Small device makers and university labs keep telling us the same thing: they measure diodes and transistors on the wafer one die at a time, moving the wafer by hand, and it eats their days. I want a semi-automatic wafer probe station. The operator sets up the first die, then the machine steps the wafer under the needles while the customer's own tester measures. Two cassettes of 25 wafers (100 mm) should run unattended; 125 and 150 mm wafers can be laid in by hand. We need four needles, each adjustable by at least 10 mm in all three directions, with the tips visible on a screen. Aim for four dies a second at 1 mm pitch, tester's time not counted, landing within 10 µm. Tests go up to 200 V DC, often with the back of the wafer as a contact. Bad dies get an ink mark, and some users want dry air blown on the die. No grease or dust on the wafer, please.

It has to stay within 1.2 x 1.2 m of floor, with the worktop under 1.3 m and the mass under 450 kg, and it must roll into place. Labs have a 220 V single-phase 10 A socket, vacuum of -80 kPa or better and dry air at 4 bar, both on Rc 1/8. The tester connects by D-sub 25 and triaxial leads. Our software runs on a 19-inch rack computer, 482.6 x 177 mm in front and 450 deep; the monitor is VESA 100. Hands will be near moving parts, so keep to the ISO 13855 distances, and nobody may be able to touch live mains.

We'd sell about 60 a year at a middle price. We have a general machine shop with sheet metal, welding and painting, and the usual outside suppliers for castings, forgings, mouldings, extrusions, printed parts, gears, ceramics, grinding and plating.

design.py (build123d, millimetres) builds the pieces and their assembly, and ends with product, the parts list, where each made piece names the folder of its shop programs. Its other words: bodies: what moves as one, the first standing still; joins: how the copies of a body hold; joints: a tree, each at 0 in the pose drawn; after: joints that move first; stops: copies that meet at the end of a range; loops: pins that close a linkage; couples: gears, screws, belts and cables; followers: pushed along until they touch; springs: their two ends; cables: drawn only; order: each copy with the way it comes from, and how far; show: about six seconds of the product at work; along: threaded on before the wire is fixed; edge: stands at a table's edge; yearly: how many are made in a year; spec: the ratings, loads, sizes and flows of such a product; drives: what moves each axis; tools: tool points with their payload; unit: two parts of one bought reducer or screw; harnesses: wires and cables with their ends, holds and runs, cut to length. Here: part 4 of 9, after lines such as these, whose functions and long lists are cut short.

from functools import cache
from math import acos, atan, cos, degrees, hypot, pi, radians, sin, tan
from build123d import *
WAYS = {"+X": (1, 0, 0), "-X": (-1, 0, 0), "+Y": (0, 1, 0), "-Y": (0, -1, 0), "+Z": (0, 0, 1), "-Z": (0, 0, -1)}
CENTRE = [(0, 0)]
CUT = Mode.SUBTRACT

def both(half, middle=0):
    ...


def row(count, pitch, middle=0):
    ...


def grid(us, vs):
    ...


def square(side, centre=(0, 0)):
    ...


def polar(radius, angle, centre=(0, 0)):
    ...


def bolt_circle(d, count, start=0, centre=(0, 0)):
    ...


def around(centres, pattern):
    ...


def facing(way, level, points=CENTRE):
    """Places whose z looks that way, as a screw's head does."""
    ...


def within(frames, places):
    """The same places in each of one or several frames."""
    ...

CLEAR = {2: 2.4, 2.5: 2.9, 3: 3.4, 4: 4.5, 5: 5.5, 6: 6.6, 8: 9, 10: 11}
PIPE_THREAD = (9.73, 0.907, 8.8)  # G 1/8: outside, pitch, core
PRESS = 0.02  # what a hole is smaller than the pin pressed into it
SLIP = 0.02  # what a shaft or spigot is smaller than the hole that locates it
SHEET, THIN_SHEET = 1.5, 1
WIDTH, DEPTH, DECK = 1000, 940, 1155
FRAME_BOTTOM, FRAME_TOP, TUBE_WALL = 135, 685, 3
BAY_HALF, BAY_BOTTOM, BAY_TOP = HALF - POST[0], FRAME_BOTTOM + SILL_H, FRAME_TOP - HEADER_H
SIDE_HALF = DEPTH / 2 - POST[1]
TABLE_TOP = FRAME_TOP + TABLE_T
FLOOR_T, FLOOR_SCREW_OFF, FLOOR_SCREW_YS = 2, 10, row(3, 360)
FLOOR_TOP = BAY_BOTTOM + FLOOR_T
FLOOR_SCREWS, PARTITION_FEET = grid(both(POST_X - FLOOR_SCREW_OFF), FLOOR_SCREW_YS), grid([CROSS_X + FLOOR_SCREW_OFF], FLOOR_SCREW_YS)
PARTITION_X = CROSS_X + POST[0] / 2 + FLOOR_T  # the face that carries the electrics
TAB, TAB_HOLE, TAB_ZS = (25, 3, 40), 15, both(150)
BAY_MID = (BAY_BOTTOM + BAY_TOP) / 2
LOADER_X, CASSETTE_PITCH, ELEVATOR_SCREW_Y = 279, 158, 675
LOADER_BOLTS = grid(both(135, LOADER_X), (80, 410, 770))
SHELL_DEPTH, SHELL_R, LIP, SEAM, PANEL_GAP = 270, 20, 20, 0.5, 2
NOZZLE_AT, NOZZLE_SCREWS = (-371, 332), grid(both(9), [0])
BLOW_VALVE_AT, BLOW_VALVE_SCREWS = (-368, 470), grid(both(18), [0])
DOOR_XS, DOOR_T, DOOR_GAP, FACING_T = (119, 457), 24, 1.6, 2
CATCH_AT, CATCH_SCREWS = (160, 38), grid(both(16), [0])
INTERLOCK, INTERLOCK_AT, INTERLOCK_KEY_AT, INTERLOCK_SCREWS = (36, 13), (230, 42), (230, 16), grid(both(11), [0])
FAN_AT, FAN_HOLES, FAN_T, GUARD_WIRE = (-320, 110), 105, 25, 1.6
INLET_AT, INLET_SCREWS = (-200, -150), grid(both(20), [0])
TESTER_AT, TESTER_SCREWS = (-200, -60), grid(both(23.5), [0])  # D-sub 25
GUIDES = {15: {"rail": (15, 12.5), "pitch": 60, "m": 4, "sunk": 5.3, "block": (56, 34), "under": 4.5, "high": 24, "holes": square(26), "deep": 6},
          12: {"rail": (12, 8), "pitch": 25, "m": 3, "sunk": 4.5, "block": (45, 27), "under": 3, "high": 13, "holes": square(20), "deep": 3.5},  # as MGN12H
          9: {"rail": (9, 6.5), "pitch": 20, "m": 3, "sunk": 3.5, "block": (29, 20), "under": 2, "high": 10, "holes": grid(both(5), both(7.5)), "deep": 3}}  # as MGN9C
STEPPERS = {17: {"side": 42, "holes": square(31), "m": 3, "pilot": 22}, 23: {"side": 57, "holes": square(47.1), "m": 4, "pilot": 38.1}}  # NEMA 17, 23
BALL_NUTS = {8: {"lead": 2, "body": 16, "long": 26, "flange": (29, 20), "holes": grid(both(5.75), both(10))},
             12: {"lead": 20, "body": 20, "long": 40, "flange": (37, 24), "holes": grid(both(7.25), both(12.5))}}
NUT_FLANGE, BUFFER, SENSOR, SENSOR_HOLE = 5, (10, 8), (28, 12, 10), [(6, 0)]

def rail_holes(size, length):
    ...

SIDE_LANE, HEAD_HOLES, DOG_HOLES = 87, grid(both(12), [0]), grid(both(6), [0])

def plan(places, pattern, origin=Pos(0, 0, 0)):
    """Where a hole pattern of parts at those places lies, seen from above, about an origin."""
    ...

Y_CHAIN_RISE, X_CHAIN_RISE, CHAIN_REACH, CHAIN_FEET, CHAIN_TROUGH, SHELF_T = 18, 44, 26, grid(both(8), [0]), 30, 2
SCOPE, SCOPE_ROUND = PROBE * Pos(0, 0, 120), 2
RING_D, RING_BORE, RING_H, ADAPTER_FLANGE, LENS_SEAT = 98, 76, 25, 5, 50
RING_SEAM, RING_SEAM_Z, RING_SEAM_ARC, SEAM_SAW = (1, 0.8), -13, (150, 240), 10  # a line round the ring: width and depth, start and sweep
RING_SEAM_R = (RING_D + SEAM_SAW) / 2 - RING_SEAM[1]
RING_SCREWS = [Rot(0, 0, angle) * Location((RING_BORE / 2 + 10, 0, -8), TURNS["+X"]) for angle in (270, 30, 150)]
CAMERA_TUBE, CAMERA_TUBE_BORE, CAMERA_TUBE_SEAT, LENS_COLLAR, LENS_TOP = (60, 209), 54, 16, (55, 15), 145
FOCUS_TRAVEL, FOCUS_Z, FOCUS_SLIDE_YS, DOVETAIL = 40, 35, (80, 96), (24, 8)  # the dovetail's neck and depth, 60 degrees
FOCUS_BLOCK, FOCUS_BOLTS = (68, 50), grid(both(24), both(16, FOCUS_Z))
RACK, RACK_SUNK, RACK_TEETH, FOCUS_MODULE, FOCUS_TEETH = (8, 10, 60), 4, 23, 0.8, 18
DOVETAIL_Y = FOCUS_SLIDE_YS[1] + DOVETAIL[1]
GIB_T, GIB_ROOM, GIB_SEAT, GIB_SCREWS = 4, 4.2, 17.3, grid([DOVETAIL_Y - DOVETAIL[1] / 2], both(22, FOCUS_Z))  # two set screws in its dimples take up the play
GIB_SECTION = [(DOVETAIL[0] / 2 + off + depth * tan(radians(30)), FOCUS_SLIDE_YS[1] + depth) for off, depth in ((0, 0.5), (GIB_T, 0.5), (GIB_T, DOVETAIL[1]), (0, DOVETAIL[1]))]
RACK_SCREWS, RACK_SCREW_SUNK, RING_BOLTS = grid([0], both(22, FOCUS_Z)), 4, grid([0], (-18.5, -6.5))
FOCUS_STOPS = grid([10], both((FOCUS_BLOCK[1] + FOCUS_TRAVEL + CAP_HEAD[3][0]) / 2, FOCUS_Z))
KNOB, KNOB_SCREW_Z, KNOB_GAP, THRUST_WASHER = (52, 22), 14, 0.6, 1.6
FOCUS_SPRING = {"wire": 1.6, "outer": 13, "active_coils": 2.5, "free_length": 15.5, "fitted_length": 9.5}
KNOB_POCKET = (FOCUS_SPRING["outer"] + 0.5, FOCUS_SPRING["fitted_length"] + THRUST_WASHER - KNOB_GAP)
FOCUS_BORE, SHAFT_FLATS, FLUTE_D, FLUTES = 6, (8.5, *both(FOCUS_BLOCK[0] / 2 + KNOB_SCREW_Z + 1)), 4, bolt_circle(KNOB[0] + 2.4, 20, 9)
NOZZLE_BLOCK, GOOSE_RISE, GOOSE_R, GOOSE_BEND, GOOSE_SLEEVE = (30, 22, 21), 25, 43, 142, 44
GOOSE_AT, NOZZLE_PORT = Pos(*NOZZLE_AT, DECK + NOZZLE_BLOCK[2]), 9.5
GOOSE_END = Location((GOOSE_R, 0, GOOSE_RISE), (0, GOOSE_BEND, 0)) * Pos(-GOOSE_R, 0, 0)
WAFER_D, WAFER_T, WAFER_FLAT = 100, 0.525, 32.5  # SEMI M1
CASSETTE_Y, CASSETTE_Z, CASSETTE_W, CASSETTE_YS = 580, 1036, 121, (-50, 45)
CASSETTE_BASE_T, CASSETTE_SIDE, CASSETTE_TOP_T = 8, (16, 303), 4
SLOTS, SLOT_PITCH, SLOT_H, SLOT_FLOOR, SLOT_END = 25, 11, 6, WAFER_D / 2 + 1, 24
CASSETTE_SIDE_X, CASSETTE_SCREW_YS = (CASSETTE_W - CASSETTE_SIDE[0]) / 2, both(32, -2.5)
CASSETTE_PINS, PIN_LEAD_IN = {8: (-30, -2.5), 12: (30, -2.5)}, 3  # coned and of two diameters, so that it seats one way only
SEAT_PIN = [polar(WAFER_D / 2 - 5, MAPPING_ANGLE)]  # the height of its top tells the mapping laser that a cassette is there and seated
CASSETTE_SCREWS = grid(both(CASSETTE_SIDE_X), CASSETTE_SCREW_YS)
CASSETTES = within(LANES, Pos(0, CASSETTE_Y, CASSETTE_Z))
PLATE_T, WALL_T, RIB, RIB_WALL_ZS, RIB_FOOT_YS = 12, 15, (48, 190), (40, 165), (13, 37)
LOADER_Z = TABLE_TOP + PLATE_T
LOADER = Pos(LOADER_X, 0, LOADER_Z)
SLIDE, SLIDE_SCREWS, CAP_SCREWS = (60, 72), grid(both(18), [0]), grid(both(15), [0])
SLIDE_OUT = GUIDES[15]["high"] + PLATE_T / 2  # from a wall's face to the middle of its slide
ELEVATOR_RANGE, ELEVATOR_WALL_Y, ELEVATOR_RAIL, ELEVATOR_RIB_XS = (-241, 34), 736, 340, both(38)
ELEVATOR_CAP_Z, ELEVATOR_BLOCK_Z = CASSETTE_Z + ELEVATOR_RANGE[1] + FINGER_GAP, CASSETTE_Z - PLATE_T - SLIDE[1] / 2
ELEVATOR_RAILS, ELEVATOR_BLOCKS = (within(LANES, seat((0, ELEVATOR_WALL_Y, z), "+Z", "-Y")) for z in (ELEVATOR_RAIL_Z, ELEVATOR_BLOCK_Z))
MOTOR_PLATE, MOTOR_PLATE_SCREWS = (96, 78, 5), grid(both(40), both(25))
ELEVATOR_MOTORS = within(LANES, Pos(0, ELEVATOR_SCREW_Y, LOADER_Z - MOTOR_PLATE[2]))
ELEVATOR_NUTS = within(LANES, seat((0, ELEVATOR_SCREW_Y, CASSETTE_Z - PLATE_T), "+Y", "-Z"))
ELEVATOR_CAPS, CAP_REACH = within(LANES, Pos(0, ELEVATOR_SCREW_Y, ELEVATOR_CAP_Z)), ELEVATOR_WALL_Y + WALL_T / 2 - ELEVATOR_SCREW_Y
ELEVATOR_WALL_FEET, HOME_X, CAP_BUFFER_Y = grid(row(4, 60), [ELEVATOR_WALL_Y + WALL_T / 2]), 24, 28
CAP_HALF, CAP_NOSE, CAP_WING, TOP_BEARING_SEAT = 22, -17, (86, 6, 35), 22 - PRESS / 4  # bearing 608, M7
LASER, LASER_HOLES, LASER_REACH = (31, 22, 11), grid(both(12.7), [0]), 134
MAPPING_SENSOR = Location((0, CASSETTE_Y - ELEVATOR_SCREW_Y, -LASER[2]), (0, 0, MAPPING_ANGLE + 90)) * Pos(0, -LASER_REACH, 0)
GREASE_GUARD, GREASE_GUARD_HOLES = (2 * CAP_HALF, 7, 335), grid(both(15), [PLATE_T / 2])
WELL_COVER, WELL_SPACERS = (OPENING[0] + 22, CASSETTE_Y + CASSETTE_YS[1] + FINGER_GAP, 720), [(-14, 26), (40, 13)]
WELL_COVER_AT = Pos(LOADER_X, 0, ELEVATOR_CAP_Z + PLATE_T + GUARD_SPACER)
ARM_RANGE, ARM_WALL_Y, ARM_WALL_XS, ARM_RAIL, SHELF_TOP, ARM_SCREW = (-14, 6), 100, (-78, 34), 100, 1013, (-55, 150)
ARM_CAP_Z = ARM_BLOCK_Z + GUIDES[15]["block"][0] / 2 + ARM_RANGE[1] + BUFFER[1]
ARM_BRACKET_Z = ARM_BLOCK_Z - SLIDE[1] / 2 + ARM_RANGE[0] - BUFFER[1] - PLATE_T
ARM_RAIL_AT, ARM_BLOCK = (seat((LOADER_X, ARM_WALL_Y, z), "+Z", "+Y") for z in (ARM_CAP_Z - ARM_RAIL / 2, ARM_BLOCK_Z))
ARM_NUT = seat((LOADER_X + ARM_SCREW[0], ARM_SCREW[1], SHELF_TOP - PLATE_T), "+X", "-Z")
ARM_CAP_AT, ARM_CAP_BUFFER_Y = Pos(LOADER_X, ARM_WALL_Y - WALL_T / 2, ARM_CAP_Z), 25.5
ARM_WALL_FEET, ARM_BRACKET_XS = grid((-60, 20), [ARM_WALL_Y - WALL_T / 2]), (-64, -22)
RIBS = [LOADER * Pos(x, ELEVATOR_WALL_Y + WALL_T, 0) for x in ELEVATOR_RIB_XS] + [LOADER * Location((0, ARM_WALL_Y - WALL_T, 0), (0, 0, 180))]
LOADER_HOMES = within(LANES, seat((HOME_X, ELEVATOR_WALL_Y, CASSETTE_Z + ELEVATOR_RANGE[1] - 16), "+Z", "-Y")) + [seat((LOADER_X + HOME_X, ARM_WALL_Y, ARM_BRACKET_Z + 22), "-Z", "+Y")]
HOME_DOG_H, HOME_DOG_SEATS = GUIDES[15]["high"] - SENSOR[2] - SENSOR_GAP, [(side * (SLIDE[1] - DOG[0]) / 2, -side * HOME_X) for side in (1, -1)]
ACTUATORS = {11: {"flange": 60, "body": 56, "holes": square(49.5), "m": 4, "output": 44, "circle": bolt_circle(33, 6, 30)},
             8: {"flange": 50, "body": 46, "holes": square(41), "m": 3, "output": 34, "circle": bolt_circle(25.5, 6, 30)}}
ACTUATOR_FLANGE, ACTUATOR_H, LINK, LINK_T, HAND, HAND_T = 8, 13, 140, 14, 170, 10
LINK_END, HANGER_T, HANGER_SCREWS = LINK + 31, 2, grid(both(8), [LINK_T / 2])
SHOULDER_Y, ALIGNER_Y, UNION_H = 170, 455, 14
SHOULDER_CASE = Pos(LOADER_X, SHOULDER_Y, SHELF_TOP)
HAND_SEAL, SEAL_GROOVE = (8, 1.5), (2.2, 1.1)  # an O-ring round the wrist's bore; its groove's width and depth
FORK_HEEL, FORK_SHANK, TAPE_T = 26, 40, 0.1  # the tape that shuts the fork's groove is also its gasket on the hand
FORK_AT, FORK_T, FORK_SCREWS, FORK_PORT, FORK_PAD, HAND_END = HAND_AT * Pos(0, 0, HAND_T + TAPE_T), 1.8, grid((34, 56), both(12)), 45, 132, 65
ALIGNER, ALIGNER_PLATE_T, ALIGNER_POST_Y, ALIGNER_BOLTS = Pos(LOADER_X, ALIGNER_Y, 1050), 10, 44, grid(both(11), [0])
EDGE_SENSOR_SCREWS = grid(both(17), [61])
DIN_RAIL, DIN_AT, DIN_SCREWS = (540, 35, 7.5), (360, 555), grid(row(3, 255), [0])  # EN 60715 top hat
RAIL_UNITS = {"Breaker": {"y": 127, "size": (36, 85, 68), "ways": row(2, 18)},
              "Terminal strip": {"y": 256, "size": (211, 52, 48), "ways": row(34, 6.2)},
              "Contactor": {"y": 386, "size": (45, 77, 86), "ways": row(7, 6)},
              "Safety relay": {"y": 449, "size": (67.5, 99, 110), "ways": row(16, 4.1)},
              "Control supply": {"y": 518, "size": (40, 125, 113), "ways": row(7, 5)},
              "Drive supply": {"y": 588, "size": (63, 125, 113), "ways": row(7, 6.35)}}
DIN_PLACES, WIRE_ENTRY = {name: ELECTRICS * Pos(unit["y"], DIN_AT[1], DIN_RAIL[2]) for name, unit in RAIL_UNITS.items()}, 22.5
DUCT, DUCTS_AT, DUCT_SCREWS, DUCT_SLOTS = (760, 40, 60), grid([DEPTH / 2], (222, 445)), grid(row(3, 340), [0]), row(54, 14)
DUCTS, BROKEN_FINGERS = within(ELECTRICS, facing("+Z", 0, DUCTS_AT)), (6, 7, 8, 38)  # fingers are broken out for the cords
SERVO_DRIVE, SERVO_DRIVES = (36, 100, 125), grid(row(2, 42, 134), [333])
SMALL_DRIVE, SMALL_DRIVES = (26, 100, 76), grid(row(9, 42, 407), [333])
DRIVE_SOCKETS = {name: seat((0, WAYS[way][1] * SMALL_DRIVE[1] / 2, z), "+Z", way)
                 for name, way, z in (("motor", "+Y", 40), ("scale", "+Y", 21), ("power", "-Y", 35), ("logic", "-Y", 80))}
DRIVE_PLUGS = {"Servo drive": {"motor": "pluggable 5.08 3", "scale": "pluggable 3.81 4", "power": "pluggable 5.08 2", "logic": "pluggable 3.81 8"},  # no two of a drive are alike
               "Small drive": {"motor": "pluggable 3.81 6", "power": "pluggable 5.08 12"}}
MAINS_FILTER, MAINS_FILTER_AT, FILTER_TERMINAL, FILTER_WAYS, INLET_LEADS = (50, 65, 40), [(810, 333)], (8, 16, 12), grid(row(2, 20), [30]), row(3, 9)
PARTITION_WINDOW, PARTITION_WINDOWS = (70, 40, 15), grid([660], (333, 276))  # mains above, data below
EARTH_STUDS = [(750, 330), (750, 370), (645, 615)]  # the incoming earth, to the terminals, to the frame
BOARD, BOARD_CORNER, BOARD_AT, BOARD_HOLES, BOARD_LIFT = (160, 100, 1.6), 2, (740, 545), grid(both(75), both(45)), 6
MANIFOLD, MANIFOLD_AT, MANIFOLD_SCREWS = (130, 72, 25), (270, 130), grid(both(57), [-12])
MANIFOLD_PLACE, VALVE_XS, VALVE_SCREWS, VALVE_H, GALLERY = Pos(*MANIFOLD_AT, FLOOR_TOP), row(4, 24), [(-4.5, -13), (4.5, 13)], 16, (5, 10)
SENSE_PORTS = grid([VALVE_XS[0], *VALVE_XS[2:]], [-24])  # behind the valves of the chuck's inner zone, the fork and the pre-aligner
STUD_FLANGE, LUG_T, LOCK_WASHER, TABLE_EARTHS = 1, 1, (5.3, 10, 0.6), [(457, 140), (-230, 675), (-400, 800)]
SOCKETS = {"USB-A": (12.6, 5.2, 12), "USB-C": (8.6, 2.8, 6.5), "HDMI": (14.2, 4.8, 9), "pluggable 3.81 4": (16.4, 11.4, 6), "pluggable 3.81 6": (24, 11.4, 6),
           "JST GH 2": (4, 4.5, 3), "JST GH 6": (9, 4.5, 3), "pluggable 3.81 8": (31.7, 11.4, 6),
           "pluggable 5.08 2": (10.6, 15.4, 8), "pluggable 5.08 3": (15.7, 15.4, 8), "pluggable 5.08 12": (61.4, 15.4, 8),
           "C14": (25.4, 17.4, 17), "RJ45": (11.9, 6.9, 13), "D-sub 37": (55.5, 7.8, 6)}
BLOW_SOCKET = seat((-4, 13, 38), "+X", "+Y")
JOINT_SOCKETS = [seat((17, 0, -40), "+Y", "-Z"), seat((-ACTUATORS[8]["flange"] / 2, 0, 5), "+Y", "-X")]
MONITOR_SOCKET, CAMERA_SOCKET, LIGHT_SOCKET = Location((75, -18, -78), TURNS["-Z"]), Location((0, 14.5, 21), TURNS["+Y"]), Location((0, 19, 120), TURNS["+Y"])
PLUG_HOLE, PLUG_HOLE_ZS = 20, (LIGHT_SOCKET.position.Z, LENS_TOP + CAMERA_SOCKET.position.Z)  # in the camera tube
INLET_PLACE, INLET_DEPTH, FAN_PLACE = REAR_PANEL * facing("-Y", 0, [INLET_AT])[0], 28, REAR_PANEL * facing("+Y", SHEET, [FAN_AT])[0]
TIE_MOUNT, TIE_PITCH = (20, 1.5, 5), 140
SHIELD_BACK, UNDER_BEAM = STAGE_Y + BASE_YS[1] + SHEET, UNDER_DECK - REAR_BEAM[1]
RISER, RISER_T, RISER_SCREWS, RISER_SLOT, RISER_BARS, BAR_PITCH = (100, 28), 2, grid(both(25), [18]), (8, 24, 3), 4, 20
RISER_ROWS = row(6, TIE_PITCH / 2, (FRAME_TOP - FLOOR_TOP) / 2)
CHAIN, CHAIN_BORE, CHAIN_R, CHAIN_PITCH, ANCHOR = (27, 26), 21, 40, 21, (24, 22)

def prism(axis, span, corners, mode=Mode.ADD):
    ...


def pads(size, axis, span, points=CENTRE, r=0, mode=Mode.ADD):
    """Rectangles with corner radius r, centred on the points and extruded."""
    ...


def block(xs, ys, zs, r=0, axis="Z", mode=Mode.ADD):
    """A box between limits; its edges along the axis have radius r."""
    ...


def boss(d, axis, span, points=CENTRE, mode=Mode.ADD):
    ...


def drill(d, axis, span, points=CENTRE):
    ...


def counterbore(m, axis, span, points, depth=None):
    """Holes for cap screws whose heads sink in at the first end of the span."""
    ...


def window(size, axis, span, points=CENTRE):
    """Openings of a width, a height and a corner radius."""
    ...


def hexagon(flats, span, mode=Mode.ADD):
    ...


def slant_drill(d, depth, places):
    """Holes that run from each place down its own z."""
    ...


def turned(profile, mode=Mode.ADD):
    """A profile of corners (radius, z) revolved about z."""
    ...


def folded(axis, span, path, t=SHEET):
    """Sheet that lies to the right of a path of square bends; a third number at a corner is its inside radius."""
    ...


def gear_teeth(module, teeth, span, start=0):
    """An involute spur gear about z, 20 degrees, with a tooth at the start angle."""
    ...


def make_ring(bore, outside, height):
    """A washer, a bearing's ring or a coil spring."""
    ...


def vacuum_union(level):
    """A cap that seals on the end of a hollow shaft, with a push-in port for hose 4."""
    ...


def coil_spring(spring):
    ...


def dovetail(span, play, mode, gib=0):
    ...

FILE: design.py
def make_focus_gib():
    with BuildPart() as gib:
        prism("Z", both(FOCUS_BLOCK[1] / 2, FOCUS_Z), GIB_SECTION)
        drill(3.2, "X", (GIB_SEAT + 0.3, FOCUS_BLOCK[0] / 2), GIB_SCREWS)
        with Locations(*facing("-X", GIB_SEAT + 0.3, GIB_SCREWS)):
            Cone(1.6, 0, 1, align=(Align.CENTER, Align.CENTER, Align.MIN), mode=CUT)  # the drill's point
    return gib.part


def make_focus_slide():
    span = (-RING_H, FOCUS_STOPS[1][1] + 6)
    with BuildPart() as slide:
        block(both(22), FOCUS_SLIDE_YS, span, r=SCOPE_ROUND)
        dovetail(span, 0, Mode.ADD)
        block(both(RACK[0] / 2 + 0.05), (DOVETAIL_Y - RACK_SUNK, DOVETAIL_Y), span, mode=CUT)
        counterbore(3, "Y", (FOCUS_SLIDE_YS[0], DOVETAIL_Y), RACK_SCREWS, RACK_SCREW_SUNK)
        counterbore(4, "Y", (DOVETAIL_Y, FOCUS_SLIDE_YS[0]), RING_BOLTS, 7)
        drill(3, "Y", (DOVETAIL_Y - 9, DOVETAIL_Y), FOCUS_STOPS)
    return slide.part


def make_focus_rack():
    wide, high, long = RACK
    pitch, flank = pi * FOCUS_MODULE, tan(radians(20)) * FOCUS_MODULE
    mouth, root = pitch / 4 + flank + 0.02, pitch / 4 - 1.25 * flank + 0.02
    teeth = [corner for z in row(RACK_TEETH, pitch) for corner in
             ((high, z - mouth), (high - 2.25 * FOCUS_MODULE, z - root), (high - 2.25 * FOCUS_MODULE, z + root), (high, z + mouth))]
    with BuildPart() as rack:
        prism("X", both(wide / 2), [(0, -long / 2), (high, -long / 2), *teeth, (high, long / 2), (0, long / 2)])
        drill(3, "Y", (0, 4.8), around([(0, -FOCUS_Z)], RACK_SCREWS))
    return rack.part


def make_focus_pinion():
    with BuildPart() as pinion:
        gear_teeth(FOCUS_MODULE, FOCUS_TEETH, both(4.5))
        boss(12, "Z", (4.5, 12.5))
        drill(FOCUS_BORE, "Z", (-5, 13))
        drill(3, "X", (0, 6), [(0, 8.5)])
    return pinion.part


def make_focus_shaft():
    half = FOCUS_BLOCK[0] / 2 + KNOB_SCREW_Z + 5.5
    with BuildPart() as shaft:
        boss(FOCUS_BORE - 2 * SLIP, "Z", both(half))
        chamfer(shaft.edges().filter_by(GeomType.CIRCLE), 0.4)
        pads((8, 7), "X", (2.5, 3), grid([0], SHAFT_FLATS), mode=CUT)  # flats for the set screws
    return shaft.part


def make_focus_knob():
    d, long = KNOB
    with BuildPart() as knob:
        turned([(0, 0), (d / 2, 0, 1.5), (d / 2, long, 2), (0, long)])
        drill(FLUTE_D, "Z", (0, long), FLUTES)
        drill(FOCUS_BORE, "Z", (0, KNOB_SCREW_Z + 4.5))
        drill(KNOB_POCKET[0], "Z", (0, KNOB_POCKET[1]))
        drill(4, "X", (0, d / 2), [(0, KNOB_SCREW_Z)])
        drill(CLEAR[4], "X", (13, d / 2), [(0, KNOB_SCREW_Z)])
    return knob.part


def make_focus_spring():
    return coil_spring(FOCUS_SPRING)


def make_scope_ring():
    span = (-RING_H, 0)
    with BuildPart() as ring:
        boss(RING_D, "Z", span)
        block(both(22), (0, FOCUS_SLIDE_YS[0]), span, r=3)
        fillet(ring.edges().filter_by(Axis.Z).filter_by_position(Axis.Y, RING_BORE / 2, RING_D / 2), 7)
        fillet([edge for face in ring.faces().filter_by(Axis.Z) for edge in face.edges()], SCOPE_ROUND)
        with BuildSketch(Plane.XY.offset(RING_SEAM_Z)):
            SlotArc(Edge.make_three_point_arc(*[polar(RING_SEAM_R, RING_SEAM_ARC[0] + k * RING_SEAM_ARC[1] / 2) for k in range(3)]), SEAM_SAW)
        extrude(amount=RING_SEAM[0], dir=WAYS["+Z"], mode=CUT)
        drill(RING_BORE, "Z", span)  # the 76 mm seat of stereo microscopes
        slant_drill(4, 14, within(RING_SCREWS, Pos(0, 0, 2)))
        drill(4, "Y", (FOCUS_SLIDE_YS[0] - 12, FOCUS_SLIDE_YS[0]), RING_BOLTS)
    return ring.part


def make_lens_adapter():
    bore, r = LENS_SEAT / 2, RING_BORE / 2 - SLIP
    with BuildPart() as adapter:
        turned([(bore, -RING_H), (r - 1, -RING_H), (r, 1 - RING_H), (r, 0), (r + 6, 0), (r + 6, ADAPTER_FLANGE, 1), (bore, ADAPTER_FLANGE)])
        drill(4, "Y", (0, r), [(0, -12)])
    return adapter.part


def make_zoom_lens():
    r, collar, seat_z = LENS_SEAT / 2 - SLIP, LENS_COLLAR[0] / 2 - SLIP, ADAPTER_FLANGE
    with BuildPart() as lens:
        turned([(0, -110), (11, -110), (11, -112), (15, -112), (15, -88), (23, -88, 2), (23, -62), (r, -62), (r, seat_z), (collar, seat_z),
                (collar, seat_z + LENS_COLLAR[1]), (19, seat_z + LENS_COLLAR[1]), (19, LENS_TOP), (12.7, LENS_TOP), (12.7, LENS_TOP + 4), (0, LENS_TOP + 4)])
        drill(3, "Z", (-62, -32), bolt_circle(LENS_SEAT + 1.6, 16, 5))  # the zoom ring's grip
        slant_drill(5.6, 9.5, [LIGHT_SOCKET])
    return lens.part


def make_camera():
    with BuildPart() as camera:  # C-mount
        pads((29, 29), "Z", (0, 42), r=2)
        drill(25.4, "Z", (0, 6))
        sockets("USB-C", [CAMERA_SOCKET])
    return camera.part


def make_camera_tube():
    d, top = CAMERA_TUBE[0], CAMERA_TUBE[1] - 3
    with BuildPart() as tube:
        add(make_ring(CAMERA_TUBE_BORE, d, top))
        for span in ((0, CAMERA_TUBE_SEAT), (top - CAMERA_TUBE_SEAT, top)):  # seats of the lens and the cap
            drill(LENS_COLLAR[0], "Z", span)
        drill(3, "Y", (0, d), [(0, 8)])
        drill(PLUG_HOLE, "Y", (0, d), [(0, z - ADAPTER_FLANGE) for z in PLUG_HOLE_ZS])
    return tube.part


def make_tube_grommet():
    inside, outside = CAMERA_TUBE_BORE / 2, CAMERA_TUBE[0] / 2
    with BuildPart() as grommet:  # lip, neck and flange follow the tube's wall
        for d, low, high in ((PLUG_HOLE + 1.6, inside - 1.5, inside), (PLUG_HOLE, inside - 1, outside + 1), (PLUG_HOLE + 5, outside, outside + 2)):
            with BuildPart():
                turned([(low, -d), (high, -d), (high, d), (low, d)])
                boss(d, "Y", (0, high + 1), mode=Mode.INTERSECT)
        drill(PLUG_HOLE - 4, "Y", (0, CAMERA_TUBE[0]))
    return grommet.part


def make_camera_cap():
    r, plug = CAMERA_TUBE[0] / 2, LENS_COLLAR[0] / 2 + PRESS
    with BuildPart() as cap:
        turned([(0, -5), (plug - 0.5, -5), (plug, -4), (plug, 0), (r, 0), (r, 3, 1), (0, 3)])
    return cap.part


# ---- Blow nozzle

def make_nozzle_block():
    long, wide, high = NOZZLE_BLOCK
    with BuildPart() as foot:
        pads((long, wide), "Z", (0, high), r=2)
        drill(4, "Z", (0, 10), NOZZLE_SCREWS)
        drill(8, "Z", (6, high))
        drill(5, "Y", (0, wide), [(0, NOZZLE_PORT)])
    return foot.part


def make_gooseneck():
    with BuildPart() as neck:
        with BuildSketch(Plane.XY.offset(GOOSE_RISE)):
            Circle(5)
            Circle(2, mode=CUT)
        revolve(axis=Axis((GOOSE_R, 0, GOOSE_RISE), WAYS["+Y"]), revolution_arc=GOOSE_BEND)
        turned([(2, -7), (4, -7), (4, 0), (7, 0), (7, 10), (5, 12), (5, GOOSE_RISE), (2, GOOSE_RISE)])
        with Locations(GOOSE_END):
            Cone(5.5, 7.5, GOOSE_SLEEVE, align=(Align.CENTER, Align.CENTER, Align.MIN))
        slant_drill(4, GOOSE_SLEEVE, [GOOSE_END * Pos(0, 0, GOOSE_SLEEVE)])
        slant_drill(8, 10, [GOOSE_END * Pos(0, 0, GOOSE_SLEEVE)])
    return neck.part


def make_nozzle():
    with BuildPart() as nozzle:
        turned([(2, -8), (4, -8), (4, -2.5), (3.1, -2.5), (3.1, 0), (7.5, 0), (7.5, 18), (3, 26), (2.2, 44), (1, 44), (1, 24), (2, 23.4)])
    return nozzle.part

def make_blow_valve():
    with BuildPart() as valve:
        pads((62, 28), "Z", (0, 30), r=2)
        pads((34, 26), "Z", (30, 60), [(-10, 0)], r=4)  # coil
        boss(12, "Z", (60, 66), [(-10, 0)])
        boss(12, "Z", (30, 48), [(20, 0)])  # throttle
        boss(10, "Y", both(24), [(-18, 14)])  # push-in ports
        drill(4, "Y", both(24), [(-18, 14)])
        drill(4, "Z", (0, 8), BLOW_VALVE_SCREWS)
        sockets("JST GH 2", [BLOW_SOCKET])
    return valve.part


# ---- Cassettes

def make_cassette_base():
    with BuildPart() as base:
        block(both(CASSETTE_W / 2), CASSETTE_YS, (0, CASSETTE_BASE_T), r=2)
        counterbore(4, "Z", (0, CASSETTE_BASE_T), CASSETTE_SCREWS)
        drill(5 - PRESS, "Z", (0, CASSETTE_BASE_T), SEAT_PIN)
        for d, at in CASSETTE_PINS.items():
            drill(d + 0.2, "Z", (0, CASSETTE_BASE_T), [at])
    return base.part


def make_cassette_side():
    thick, high = CASSETTE_SIDE
    with BuildPart() as side:  # wafer slots 100
        block(both(thick / 2, CASSETTE_SIDE_X), CASSETTE_YS, both(high / 2))
        with BuildSketch(Plane.YZ):
            with Locations(*grid([SLOT_END - WAFER_D / 2], row(SLOTS, SLOT_PITCH))):
                Rectangle(WAFER_D, SLOT_H)
            with Locations((SLOT_END - SLOT_H / 2, 0)):
                SlotCenterToCenter(SLOTS * SLOT_PITCH, SLOT_H, rotation=90)  # across the slots' ends: a square stop for the wafers
        extrude(amount=SLOT_FLOOR, mode=CUT)
        for end in (-1, 1):
            drill(4, "Z", (end * high / 2, end * (high / 2 - 12)), grid([CASSETTE_SIDE_X], CASSETTE_SCREW_YS))
    return side.part


def make_cassette_top():
    with BuildPart() as top:
        block(both(CASSETTE_W / 2), CASSETTE_YS, (0, CASSETTE_TOP_T), r=2)
        drill(CLEAR[4], "Z", (0, CASSETTE_TOP_T), CASSETTE_SCREWS)
    return top.part


def make_locating_pin(d):
    with BuildPart() as pin:
        turned([(0, -10), (2.2, -10), (2.5, -9), (2.5, 0), (d / 2, 0), (d / 2, 3), (d / 2 - PIN_LEAD_IN, 11), (0, 11)])
    return pin.part


def make_wafer():
    flat = (WAFER_D ** 2 - WAFER_FLAT ** 2) ** 0.5 / 2
    with BuildPart() as wafer:
        boss(WAFER_D, "Z", (0, WAFER_T))
        block((flat, WAFER_D), both(WAFER_D), (0, WAFER_T), mode=CUT)
    return wafer.part


# ---- Elevators and the arm's lift

def make_loader_plate():
    span, motors = (0, -PLATE_T), plan(ELEVATOR_MOTORS, CENTRE, LOADER)
    with BuildPart() as plate:
        block(both(150), (26, 800), span, r=8)
        drill(CLEAR[6], "Z", span, around([(-LOADER_X, 0)], LOADER_BOLTS))
        pads((MOTOR_PLATE[0] + 1, MOTOR_PLATE[1] + 1), "Z", (-MOTOR_PLATE[2], 0), motors, r=6.5, mode=CUT)
        pads((62, 68), "Z", span, motors, r=6.5, mode=CUT)
        drill(4, "Z", span, around(motors, MOTOR_PLATE_SCREWS))
        counterbore(5, "Z", span[::-1], loader_feet())
    return plate.part


def make_elevator_motor_plate():
    span = (0, MOTOR_PLATE[2])
    with BuildPart() as plate:
        pads(MOTOR_PLATE[:2], "Z", span, r=7)
        drill(STEPPERS[23]["pilot"] + 0.2, "Z", span)
        drill(CLEAR[4], "Z", span, STEPPERS[23]["holes"] + MOTOR_PLATE_SCREWS)
        drill(4, "Z", span, [(0, ELEVATOR_WALL_Y - SLIDE_OUT - ELEVATOR_SCREW_Y)])
    return plate.part


def loader_feet():
    """The screws that hold walls, ribs and the pre-aligner's post from under the loader plate."""
    return ELEVATOR_WALL_FEET + ARM_WALL_FEET + plan(RIBS, grid([0], RIB_FOOT_YS), LOADER) + around([(0, ALIGNER_Y + ALIGNER_POST_Y)], ALIGNER_BOLTS)


def lift_wall(xs, top, lanes, feet, rails, rail, homes):
    """An upright that carries guide rails on its face and a cap over each."""
    def on_face(places, pattern):
        return [(round(p.position.X - LOADER_X, 4), round(p.position.Z - LOADER_Z, 4)) for p in within(places, facing("+Z", 0, pattern))]

    high = top - LOADER_Z
    block(xs, both(WALL_T / 2), (0, high))
    drill(4, "Y", both(WALL_T), on_face(rails, rail_holes(15, rail)))
    drill(3, "Y", both(WALL_T), on_face(homes, SENSOR_HOLE))
    drill(5, "Z", (0, 14), [(x, 0) for x, _ in feet])
    drill(4, "Z", (high - 13, high), around(grid(lanes, [0]), CAP_SCREWS))


def make_elevator_wall():
    with BuildPart() as wall:
        lift_wall(both(114), ELEVATOR_CAP_Z, both(CASSETTE_PITCH / 2), ELEVATOR_WALL_FEET, ELEVATOR_RAILS, ELEVATOR_RAIL, LOADER_HOMES[:2])
        counterbore(5, "Y", both(WALL_T / 2), grid(ELEVATOR_RIB_XS, RIB_WALL_ZS))
    return wall.part


def make_arm_wall():
    with BuildPart() as wall:
        lift_wall(ARM_WALL_XS, ARM_CAP_Z, [0], ARM_WALL_FEET, ARM_RAIL_AT, ARM_RAIL, LOADER_HOMES[2])
        counterbore(5, "Y", both(WALL_T / 2)[::-1], grid([0], RIB_WALL_ZS))
        drill(CLEAR[5], "Y", both(WALL_T), grid(ARM_BRACKET_XS, [ARM_BRACKET_Z + PLATE_T / 2 - LOADER_Z]))
    return wall.part


def make_loader_rib():
    long, high = RIB
    with BuildPart() as rib:
        prism("X", both(PLATE_T / 2), [(0, 0), (long, 0), (long, 25), (18, high), (0, high)])
        drill(5, "Y", (0, 15), grid([0], RIB_WALL_ZS))
        drill(5, "Z", (0, 14), grid([0], RIB_FOOT_YS))
    return rib.part


def make_lift_slide():
    wide, high = SLIDE
    with BuildPart() as slide:
        pads((high, wide), "Z", (0, PLATE_T))
        counterbore(4, "Z", (PLATE_T, 0), GUIDES[15]["holes"], 5)
        counterbore(3, "Z", (PLATE_T, 0), around(HOME_DOG_SEATS, DOG_HOLES))
        drill(4, "X", (high / 2 - 13, high / 2), [(y, PLATE_T / 2) for y, _ in SLIDE_SCREWS])
    return slide.part


def make_elevator_table():
    span, x, (front, rear) = (0, -PLATE_T), CASSETTE_W / 2, CASSETTE_YS
    screw, slide = ELEVATOR_SCREW_Y - CASSETTE_Y, ELEVATOR_WALL_Y - SLIDE_OUT - CASSETTE_Y
    half = [(x, front, 3), (x, rear, 3), (34, rear, 10), (34, slide + PLATE_T / 2)]
    with BuildPart() as table:
        prism("Z", span, half + [(-u, *rest) for u, *rest in half[::-1]])
        drill(13, "Z", span, [(0, screw)])
        drill(3, "Z", span, plan(ELEVATOR_NUTS[0], BALL_NUTS[12]["holes"], CASSETTES[0]))
        counterbore(4, "Z", span, around([(0, slide)], SLIDE_SCREWS))
        drill(5 - PRESS, "Z", span, CASSETTE_PINS.values())
        window((GREASE_GUARD[0] + 8, GREASE_GUARD[1] + 4, 4.5), "Z", span, [(0, screw + CAP_NOSE - GREASE_GUARD[1] / 2)])
    return table.part


def make_elevator_cap():
    span, x, rear, (tip, near, far) = (PLATE_T, 0), CAP_HALF, CAP_REACH + WALL_T / 2, CAP_WING
    with BuildPart() as cap:
        prism("Z", span, [(-x, CAP_NOSE, 4), (x, CAP_NOSE, 4), (x, near, 6), (tip, near, 4), (tip, far, 4), (x, far, 6), (x, rear, 4), (-x, rear, 4)])
        drill(18, "Z", span)
        drill(TOP_BEARING_SEAT, "Z", (PLATE_T - 8, PLATE_T))
        counterbore(4, "Z", span, around([(0, CAP_REACH)], CAP_SCREWS))
        drill(4, "Z", span, [(0, CAP_BUFFER_Y), *WELL_SPACERS])
        drill(3, "Z", span, plan(MAPPING_SENSOR, LASER_HOLES))
        drill(3, "Y", (CAP_NOSE, CAP_NOSE + 9), GREASE_GUARD_HOLES)
    return cap.part


def make_mapping_sensor():
    wide, deep, high = LASER
    with BuildPart() as sensor:
        block(both(wide / 2), (-4, deep - 4), (0, high), r=1)
        drill(3.2, "Z", (0, high), LASER_HOLES)
        drill(6, "Y", (deep - 4.5, deep - 4), [(0, high / 2)])  # its window
    return sensor.part


def make_grease_guard():
    wide, deep, long = GREASE_GUARD
    with BuildPart() as guard:
        folded("Z", (PLATE_T - long, PLATE_T), [(-wide / 2, -deep), (-wide / 2, 0), (wide / 2, 0), (wide / 2, -deep)], THIN_SHEET)
        drill(CLEAR[3], "Y", (-THIN_SHEET, 0), GREASE_GUARD_HOLES)
    return guard.part


def make_well_cover():
    wide, front, rear = WELL_COVER
    with BuildPart() as cover:
        folded("X", both(wide / 2), [(front, SHEET - LIP), (front, SHEET), (rear, SHEET)])
        drill(CLEAR[4], "Z", (0, SHEET), plan(ELEVATOR_CAPS, WELL_SPACERS, WELL_COVER_AT))
    return cover.part


def make_arm_cap():
    span = (PLATE_T, 0)
    with BuildPart() as cap:
        block(both(22), (-WALL_T / 2, ARM_CAP_BUFFER_Y + 5), span, r=4)
        counterbore(4, "Z", span, CAP_SCREWS)
        drill(4, "Z", span, [(0, ARM_CAP_BUFFER_Y)])
    return cap.part


def make_arm_motor_bracket():
    span, (x, y), pilot = (PLATE_T, 0), ARM_SCREW, STEPPERS[17]["pilot"]
    wall = ARM_WALL_Y - y
    with BuildPart() as bracket:
        prism("Z", span, [(-23, wall), (10 - x, wall), (10 - x, -10, 4), (23, 23, 4), (-23, 23, 4)])
        drill(pilot, "Z", span)
        block(both(pilot / 2), (0, 23), span, mode=CUT)
        counterbore(3, "Z", span, STEPPERS[17]["holes"], 4)
        drill(4, "Z", span, [(-x, wall + SLIDE_OUT)])
        drill(5, "Y", (wall, wall + 14), grid([u - x for u in ARM_BRACKET_XS], [PLATE_T / 2]))
    return bracket.part


def actuator_seat(size, span, centre):
    drill(ACTUATORS[size]["body"] + 0.1, "Z", span, [centre])
    drill(ACTUATORS[size]["m"], "Z", span, around([centre], ACTUATORS[size]["holes"]))


def make_arm_shelf():
    span, slide = (0, -PLATE_T), ARM_WALL_Y + SLIDE_OUT - SHOULDER_Y
    with BuildPart() as shelf:
        block((ARM_SCREW[0] - 15, 35), (slide - PLATE_T / 2, 35), span, r=4)
        actuator_seat(11, span, (0, 0))
        counterbore(4, "Z", span, around([(0, slide)], SLIDE_SCREWS))
        drill(9, "Z", span, plan(ARM_NUT, CENTRE, SHOULDER_CASE))
        drill(3, "Z", span, plan(ARM_NUT, BALL_NUTS[8]["holes"], SHOULDER_CASE))
    return shelf.part


# ---- Three-link arm and pre-aligner

def actuator_rotor(size, play):
    r = ACTUATORS[size]["output"] / 2 + play
    return [(3.1, -40), (6 + play, -40), (6 + play, -play), (r, -play), (r, 2), (r + 2, 4), (r, 6), (r, ACTUATOR_H), (3.1, ACTUATOR_H)]


@cache
def make_actuator_case(size, union=False):
    unit = ACTUATORS[size]
    with BuildPart() as case:
        pads((unit["flange"], unit["flange"]), "Z", (0, ACTUATOR_FLANGE), r=4)
        boss(unit["body"], "Z", (-40, 0))
        drill(8, "Z", (-40, ACTUATOR_H))
        turned(actuator_rotor(size, 0.03), CUT)
        drill(CLEAR[unit["m"]], "Z", (0, ACTUATOR_FLANGE), unit["holes"])
        if size == 8:
            sockets("JST GH 6", JOINT_SOCKETS)
        if union:
            vacuum_union(-40)
    return case.part


@cache
def make_actuator_output(size):
    unit = ACTUATORS[size]
    with BuildPart() as output:
        turned(actuator_rotor(size, 0))
        drill(unit["m"], "Z", (ACTUATOR_H - 8, ACTUATOR_H), unit["circle"])
    return output.part


def make_link(root, hanger=False):
    """A link from the output of an actuator of that size to the seat of the next."""
    span, unit = (LINK_T, 0), ACTUATORS[root]
    r = unit["output"] / 2 + 3
    with BuildPart() as link:
        prism("Z", span, [(-r, -r, r - 2), (LINK_END, -29, 10), (LINK_END, 29, 10), (-r, r, r - 2)])
        block((30, LINK - 34), both(14), (0, LINK_T - 4), r=7, mode=CUT)
        drill(8, "Z", span)
        counterbore(unit["m"], "Z", span, unit["circle"], 4.5)
        actuator_seat(8, span, (LINK, 0))
        if hanger:
            drill(3, "X", (LINK_END - 5, LINK_END), HANGER_SCREWS)
    return link.part


def make_upper_arm():
    return make_link(11, hanger=True)


def make_forearm():
    return make_link(8)


def make_hand():
    span = (HAND_T, 0)
    with BuildPart() as hand:
        prism("Z", span, [(-20, -20, 18), (HAND_END, -20, 2), (HAND_END, 20, 2), (-20, 20, 18)])
        counterbore(3, "Z", span, ACTUATORS[8]["circle"], 4)
        drill(3, "Z", span, FORK_SCREWS)
        drill(3, "Z", (0, 7))  # vacuum, from the wrist's hollow shaft to the fork
        add(make_ring(HAND_SEAL[0], HAND_SEAL[0] + 2 * SEAL_GROOVE[0], SEAL_GROOVE[1]), mode=CUT)
        drill(2, "X", (0, HAND_END), [(0, HAND_T / 2)])
        drill(3, "X", (HAND_END - 6, HAND_END), [(0, HAND_T / 2)])
        drill(1.6, "Z", (HAND_T / 2, HAND_T), [(FORK_PORT, 0)])
    return hand.part


def make_fork(stock=0):
    span = (-stock, FORK_T + stock)
    half = [(FORK_HEEL, FORK_SHANK / 2, 2), (85, FORK_SHANK / 2, 20), (110, 35, 20), (HAND + 30, 35, 4), (HAND + 30, 24, 4), (HAND - 26, 24, 20)]
    with BuildPart() as fork:
        prism("Z", span, half + [(u, -v, r) for u, v, r in half[::-1]])
        drill(CLEAR[3], "Z", span, FORK_SCREWS)
        block((FORK_PORT - 2, FORK_PAD + 2), both(1.5), (span[0], 0.7), r=1, mode=CUT)  # vacuum groove, closed by the tape
        pads((14, 30), "Z", (FORK_T - 0.3, span[1]), [(FORK_PAD, 0)], r=5, mode=CUT)
        drill(1.6, "Z", span, [(FORK_PAD, 0)])
    return fork.part


def make_fork_tape():
    with BuildPart() as tape:
        block((FORK_HEEL, FORK_PAD + 8), both(FORK_SHANK / 2), (-TAPE_T, 0), r=2)
        drill(CLEAR[3], "Z", (-TAPE_T, 0), FORK_SCREWS + [(FORK_PORT, 0)])
    return tape.part


def make_aligner_post():
    high = ALIGNER.position.Z - LOADER_Z
    with BuildPart() as post:
        pads((40, 20), "Z", (0, high))
        drill(5, "Z", (0, 15), ALIGNER_BOLTS)
        drill(5, "Z", (high - 15, high), ALIGNER_BOLTS)
    return post.part


def make_aligner_plate():
    span = (ALIGNER_PLATE_T, 0)
    with BuildPart() as plate:
        block(both(22), (-22, 67), span, r=3)
        drill(STEPPERS[17]["pilot"], "Z", span)
        counterbore(3, "Z", span, STEPPERS[17]["holes"], 4)
        counterbore(5, "Z", span, around([(0, ALIGNER_POST_Y)], ALIGNER_BOLTS))
        drill(3, "Z", span, EDGE_SENSOR_SCREWS)
    return plate.part


def make_aligner_chuck():
    with BuildPart() as chuck:
        turned([(4, -12), (9, -12), (9, 3), (15, 7), (15, 11), (13, 11), (13, 10.6), (1.5, 10.6), (1.5, 0), (4, 0)])
        drill(3, "X", (0, 9), [(0, -6)])
    return chuck.part


def make_edge_sensor():
    edge = WAFER_D / 2
    with BuildPart() as sensor:
        prism("X", both(9), [(edge - 12, 0), (edge + 17, 0), (edge + 17, 56), (edge - 12, 56), (edge - 12, 44), (edge + 7, 44), (edge + 7, 14), (edge - 12, 14)])
        block(both(21), (edge + 6, edge + 16), (0, 4), r=2)
        drill(CLEAR[3], "Z", (0, 4), EDGE_SENSOR_SCREWS)
    return sensor.part


# ---- Electrics and vacuum set

def ear_holes(size):
    return grid([0], both(size[1] / 2 + 6))


def ear_screws():
    return [p for size, places in ((SERVO_DRIVE, SERVO_DRIVES), (SMALL_DRIVE, SMALL_DRIVES), (MAINS_FILTER, MAINS_FILTER_AT)) for p in around(places, ear_holes(size))]


def make_partition():
    through, ys, down = (-FLOOR_T, 0), both(SIDE_HALF - PANEL_GAP, DEPTH / 2), [(0, -FLOOR_TOP)]
    with BuildPart() as partition:
        folded("Y", ys, [(-22, BAY_TOP - FLOOR_TOP), (0, BAY_TOP - FLOOR_TOP), (0, 0), (-22, 0)], FLOOR_T)
        drill(CLEAR[5], "Z", (0, BAY_TOP - FLOOR_TOP), around([(-PARTITION_X, DEPTH / 2)], PARTITION_FEET))
        drill(4, "X", through, around(down, around([DIN_AT], DIN_SCREWS) + around(DUCTS_AT, DUCT_SCREWS) + ear_screws()))
        drill(4.2, "X", through, around(down, around([BOARD_AT], BOARD_HOLES)))
        drill(5, "X", through, around(down, EARTH_STUDS))
        window(PARTITION_WINDOW, "X", through, around(down, PARTITION_WINDOWS))  # cables to the computer
        pads((2 * TAB[0], TAB[2] + 8), "X", through, around(down, grid(ys, [BAY_MID + z for z in TAB_ZS])), r=3, mode=CUT)  # it passes the panel tabs
    return partition.part


def make_door_catch():
    with BuildPart() as catch:
        block(both(11), (FACING_T + SHEET - CATCH_AT[1], 8), (-18, -6), r=1)
        pads((44, 16), "Z", (-6, 0), r=2)
        drill(CLEAR[3], "Z", (-6, 0), CATCH_SCREWS)
    return catch.part


def make_interlock(deep, m):
    """The door's coded switch, or its key."""
    with BuildPart() as switch:
        pads((INTERLOCK[0], deep), "Z", (-INTERLOCK[1], 0), r=2)
        drill(CLEAR[m], "Z", (-INTERLOCK[1], 0), INTERLOCK_SCREWS)
    return switch.part


def make_weld_stud():
    with BuildPart() as stud:
        turned([(0, 0), (3.25, 0), (3.25, STUD_FLANGE), (2.5, STUD_FLANGE), (2.5, 11.5), (2, 12), (0, 12)])
    return stud.part


def make_din_rail():
    long, wide, high = DIN_RAIL
    half = [(13.5, 0), (13.5, high - 1), (wide / 2, high - 1), (wide / 2, high), (12.5, high), (12.5, 1)]
    with BuildPart() as rail:
        prism("X", both(long / 2), half + [(-u, v) for u, v in half[::-1]])
        drill(CLEAR[4], "Z", (0, 1), DIN_SCREWS)
    return rail.part


def make_rail_device(name):
    """A unit that clips on the top-hat rail, with a row of screw terminals on each shoulder."""
    (wide, high, deep), ways = RAIL_UNITS[name]["size"], RAIL_UNITS[name]["ways"]
    lip, shoulder = DIN_RAIL[1] / 2, deep - 14
    with BuildPart() as device:
        pads((wide, high), "Z", (-4, shoulder))
        pads((wide, high - 30), "Z", (shoulder, deep))
        prism("X", both(wide), [(-lip, 0), (-lip, -1), (0.6 - lip, -1), (-lip - 1, -4), (lip + 1, -4), (lip - 0.6, -1), (lip, -1), (lip, 0)], CUT)
        drill(3.5, "Z", (shoulder - 5, shoulder), grid(ways, both(high / 2 - 7)))
        for side in (-1, 1):
            drill(3.2, "Y", (side * high / 2, side * (high / 2 - 8)), grid(ways, [WIRE_ENTRY]))
    return device.part


def eared_case(size):
    wide, high, deep = size
    pads((wide, high), "Z", (0, deep))
    pads((wide, high + 24), "Z", (0, 2), r=3)
    drill(CLEAR[4], "Z", (0, 2), ear_holes(size))


def bus_sockets(size):
    return facing("+Z", size[2], grid([0], both(size[1] / 4)))


def make_drive(size, kind):
    """Its supplies and the two lines of safe torque off come in below, its motor and read head on top, the drive bus in front."""
    with BuildPart() as drive:
        eared_case(size)
        sockets("RJ45", bus_sockets(size))
        for name, plug in DRIVE_PLUGS[kind].items():
            sockets(plug, [DRIVE_SOCKETS[name]])
    return drive.part


def make_mains_filter():
    mouth = MAINS_FILTER[1] / 2 + FILTER_TERMINAL[2]
    with BuildPart() as case:
        eared_case(MAINS_FILTER)
        pads(FILTER_TERMINAL[:2], "Y", both(mouth), FILTER_WAYS)
        for side in (-1, 1):
            drill(3.2, "Y", (side * mouth, side * (mouth - 8)), FILTER_WAYS)
    return case.part


def duct_lid_section():
    """The lid's edges hook into a groove along the top of each wall."""
    _, wide, high = DUCT
    half = [(wide / 2 + 1.2, high + 1.2), (wide / 2 + 1.2, high - 4), (wide / 2, high - 4), (wide / 2 - 0.5, high - 2.5), (wide / 2, high - 2.5), (wide / 2, high)]
    return half + [(-u, v) for u, v in half[::-1]]


def make_cable_duct():
    long, wide, high = DUCT
    with BuildPart() as duct:
        pads((long, wide), "Z", (0, high))
        pads((long, wide - 3), "Z", (2, high), mode=CUT)
        prism("X", both(long), duct_lid_section(), CUT)
        pads((8, high - 14), "Y", both(wide), grid(DUCT_SLOTS + [sum(DUCT_SLOTS[k:k + 2]) / 2 for k in BROKEN_FINGERS], [high / 2 + 7]), mode=CUT)
        drill(CLEAR[4], "Z", (0, 2), DUCT_SCREWS)
    return duct.part


def make_duct_lid():
    with BuildPart() as lid:
        prism("X", both(DUCT[0] / 2), duct_lid_section())
    return lid.part


def make_interface_board():
    with BuildPart() as board:
        pads(BOARD[:2], "Z", (0, BOARD[2]), r=BOARD_CORNER)
        drill(3.2, "Z", (0, BOARD[2]), BOARD_HOLES)
    return board.part


def make_manifold():
    long, wide, high = MANIFOLD
    y, z = GALLERY
    with BuildPart() as manifold:
        pads((long, wide), "Z", (0, high))
        drill(5, "X", (VALVE_XS[0] - 3, long / 2), [GALLERY])
        drill(2, "Z", (z, high), SENSE_PORTS)
        drill(5, "Z", (high - 7, high), SENSE_PORTS)
        drill(PIPE_THREAD[0], "X", (long / 2 - 10, long / 2), [GALLERY])
        drill(2, "Z", (z, high), grid(VALVE_XS, both(y)))
        drill(3, "Y", (-wide / 2, 2 - y), grid(VALVE_XS, [z]))
        drill(5, "Y", (-wide / 2, 7 - wide / 2), grid(VALVE_XS, [z]))
        drill(3, "Z", (high - 9, high), around(grid(VALVE_XS, [0]), VALVE_SCREWS))
        drill(CLEAR[4], "Z", (0, high), MANIFOLD_SCREWS)
    return manifold.part


def make_vacuum_valve():
    with BuildPart() as valve:
        pads((16, 34), "Z", (0, VALVE_H), r=1)
        pads((16, 19), "Z", (VALVE_H, 46), r=2)
        drill(CLEAR[3], "Z", (0, VALVE_H), VALVE_SCREWS)
        drill(2, "Z", (0, 7), grid([0], both(GALLERY[0])))
        drill(1.8, "Y", both(GALLERY[0]), [(0, 5)])
    return valve.part


def make_grip_switch():
    with BuildPart() as switch:
        turned([(1, -3.5), (2.5, -3.5), (2.5, 0), (5, 0), (5, 26, 1), (0, 26), (0, 4), (1, 4)])
        hexagon(10.5, (0, 5))
    return switch.part


def make_vacuum_filter():
    with BuildPart() as body:
        turned([(2.5, -7), (4.865, -7), (4.865, 0), (9, 0), (9, 50, 2), (6, 50), (6, 64), (3, 64), (3, 50), (2.5, 50)])
    return body.part


def make_fan():
    with BuildPart() as fan:
        pads((120, 120), "Z", (0, FAN_T), r=6)
        turned([(22, 0), (57, 0), (57, FAN_T), (22, FAN_T)], CUT)
        pads((116, 5), "Z", (0, 4))
        pads((5, 116), "Z", (0, 4))
        with Locations(*[Rot(0, 0, 360 * i / 7) * Location((37, 0, 14), (35, 0, 0)) for i in range(7)]):
            Box(36, 22, 1.5)
        drill(CLEAR[4], "Z", (0, FAN_T), square(FAN_HOLES))
    return fan.part


def make_fan_guard():
    span = (0, GUARD_WIRE)
    with BuildPart() as guard:
        with BuildSketch():
            for r in row(7, 7, 36)[::-1]:
                Circle(r + GUARD_WIRE)
                Circle(r, mode=CUT)
            for turn in both(45):
                Rectangle(hypot(FAN_HOLES, FAN_HOLES), 2 * GUARD_WIRE, rotation=turn)
        extrude(amount=GUARD_WIRE)
        boss(9, "Z", span, square(FAN_HOLES))
        drill(CLEAR[4], "Z", span, square(FAN_HOLES))
    return guard.part


def make_mains_inlet():
    with BuildPart() as inlet:  # IEC 60320 C14
        pads((50, 56), "Z", (0, 3), r=6)
        pads((27, 47), "Z", (-INLET_DEPTH, 0), r=2)
        pads((24.5, 16.5), "Z", (-14, 3), [(0, -11)], r=2, mode=CUT)
        pads((2, 4), "Z", (-14, 0), [(-7, -13), (0, -9), (7, -13)])
        pads((19, 12), "Z", (3, 7), [(0, 14)], r=1)
        drill(CLEAR[3], "Z", (0, 3), INLET_SCREWS)
    return inlet.part


def make_tester_socket():
    with BuildPart() as socket:
        pads((55, 14), "Z", (0, 1), r=1)
        pads((38.4, 7.9), "Z", (1, 7), r=2.5)
        pads((41, 11), "Z", (-8, 0), r=2)
        drill(3.1, "Z", (0, 1), TESTER_SCREWS)
    return socket.part


def make_bulkhead_port(hose_d):
    with BuildPart() as port:
        hexagon(17, (0, 10))
        boss(14, "Z", (-20, 0))
        drill(9.73, "Z", (1, 10))  # Rc 1/8
        drill(hose_d, "Z", (-20, 1))
    return port.part


# ---- Sockets, cable risers and tie mounts

def sockets(kind, places):
    with Locations(*places):
        Box(*SOCKETS[kind], align=(Align.CENTER, Align.CENTER, Align.MAX), mode=CUT)


def appliance_inlet(place):
    sockets("C14", [place])  # IEC 60320 C14
    with Locations(*within(place, facing("+Z", -SOCKETS["C14"][2], [(-7, -2), (0, 2), (7, -2)]))):
        Box(2, 4, 15, align=(Align.CENTER, Align.CENTER, Align.MIN))


def tie_bridge(size):
    _, base, high = TIE_MOUNT
    pads(size, "Z", (0, base), r=2)
    pads((9, 5), "Z", (base, high))
    pads((5, 5), "Z", (base, high - base), mode=CUT)


def make_tie_mount():
    with BuildPart() as mount:
        tie_bridge((TIE_MOUNT[0], TIE_MOUNT[0]))
    return mount.part


def riser(high):
    """A strip with a foot at each end; cables are tied to the bars between its slots."""
    wide, foot = RISER
    with BuildPart() as strip:
        folded("X", both(wide / 2), [(foot, 0), (0, 0), (0, high), (foot, high)], RISER_T)
        drill(CLEAR[4], "Z", (0, high), RISER_SCREWS)
        window(RISER_SLOT, "Y", (0, RISER_T), grid(row(RISER_BARS + 1, BAR_PITCH), [z for z in RISER_ROWS if z < high - TIE_PITCH / 4]))
    return strip.part


def make_cable_riser():
    return riser(FRAME_TOP - FLOOR_TOP)


def make_upper_cable_riser():
    return riser(UNDER_BEAM - TABLE_TOP)


def make_chain_anchor():
    with BuildPart() as anchor:
        tie_bridge(ANCHOR)
        drill(CLEAR[3], "Z", (0, TIE_MOUNT[1]), CHAIN_FEET)
    return anchor.part


def chain_links(straight):
    """Links from an end bracket along x, open between their crossbars."""
    wide, high = CHAIN
    span = (ANCHOR[0] / 2, straight)
    block(span, both(wide / 2), (0, high))
    block(span, both(CHAIN_BORE / 2), both(CHAIN_BORE / 2, high / 2), mode=CUT)
    pads((CHAIN_PITCH / 2, CHAIN_BORE), "Z", (0, high), grid(row(int((span[1] - span[0]) // CHAIN_PITCH), CHAIN_PITCH, sum(span) / 2), [0]), mode=CUT)


def make_chain_lower_run(straight):
    wide, high = CHAIN
    centre = (straight, 0, high / 2 + CHAIN_R)
    with BuildPart() as chain:
        with BuildSketch(Plane.YZ.offset(straight)):
            with Locations((0, high / 2)):
                Rectangle(wide, high)
                Rectangle(CHAIN_BORE, CHAIN_BORE, mode=CUT)
        revolve(axis=Axis(centre, WAYS["-Y"]), revolution_arc=180)
        with Locations(*[Location(centre, (0, angle, 0)) * Pos(0, 0, CHAIN_R) for angle in row(6, 30, 90)]):
            Box(CHAIN_PITCH / 2, CHAIN_BORE, high + 4, mode=CUT)
        chain_links(straight)
    return chain.part


def make_chain_upper_run(straight):
    with BuildPart() as chain:
        chain_links(straight)
    return chain.part
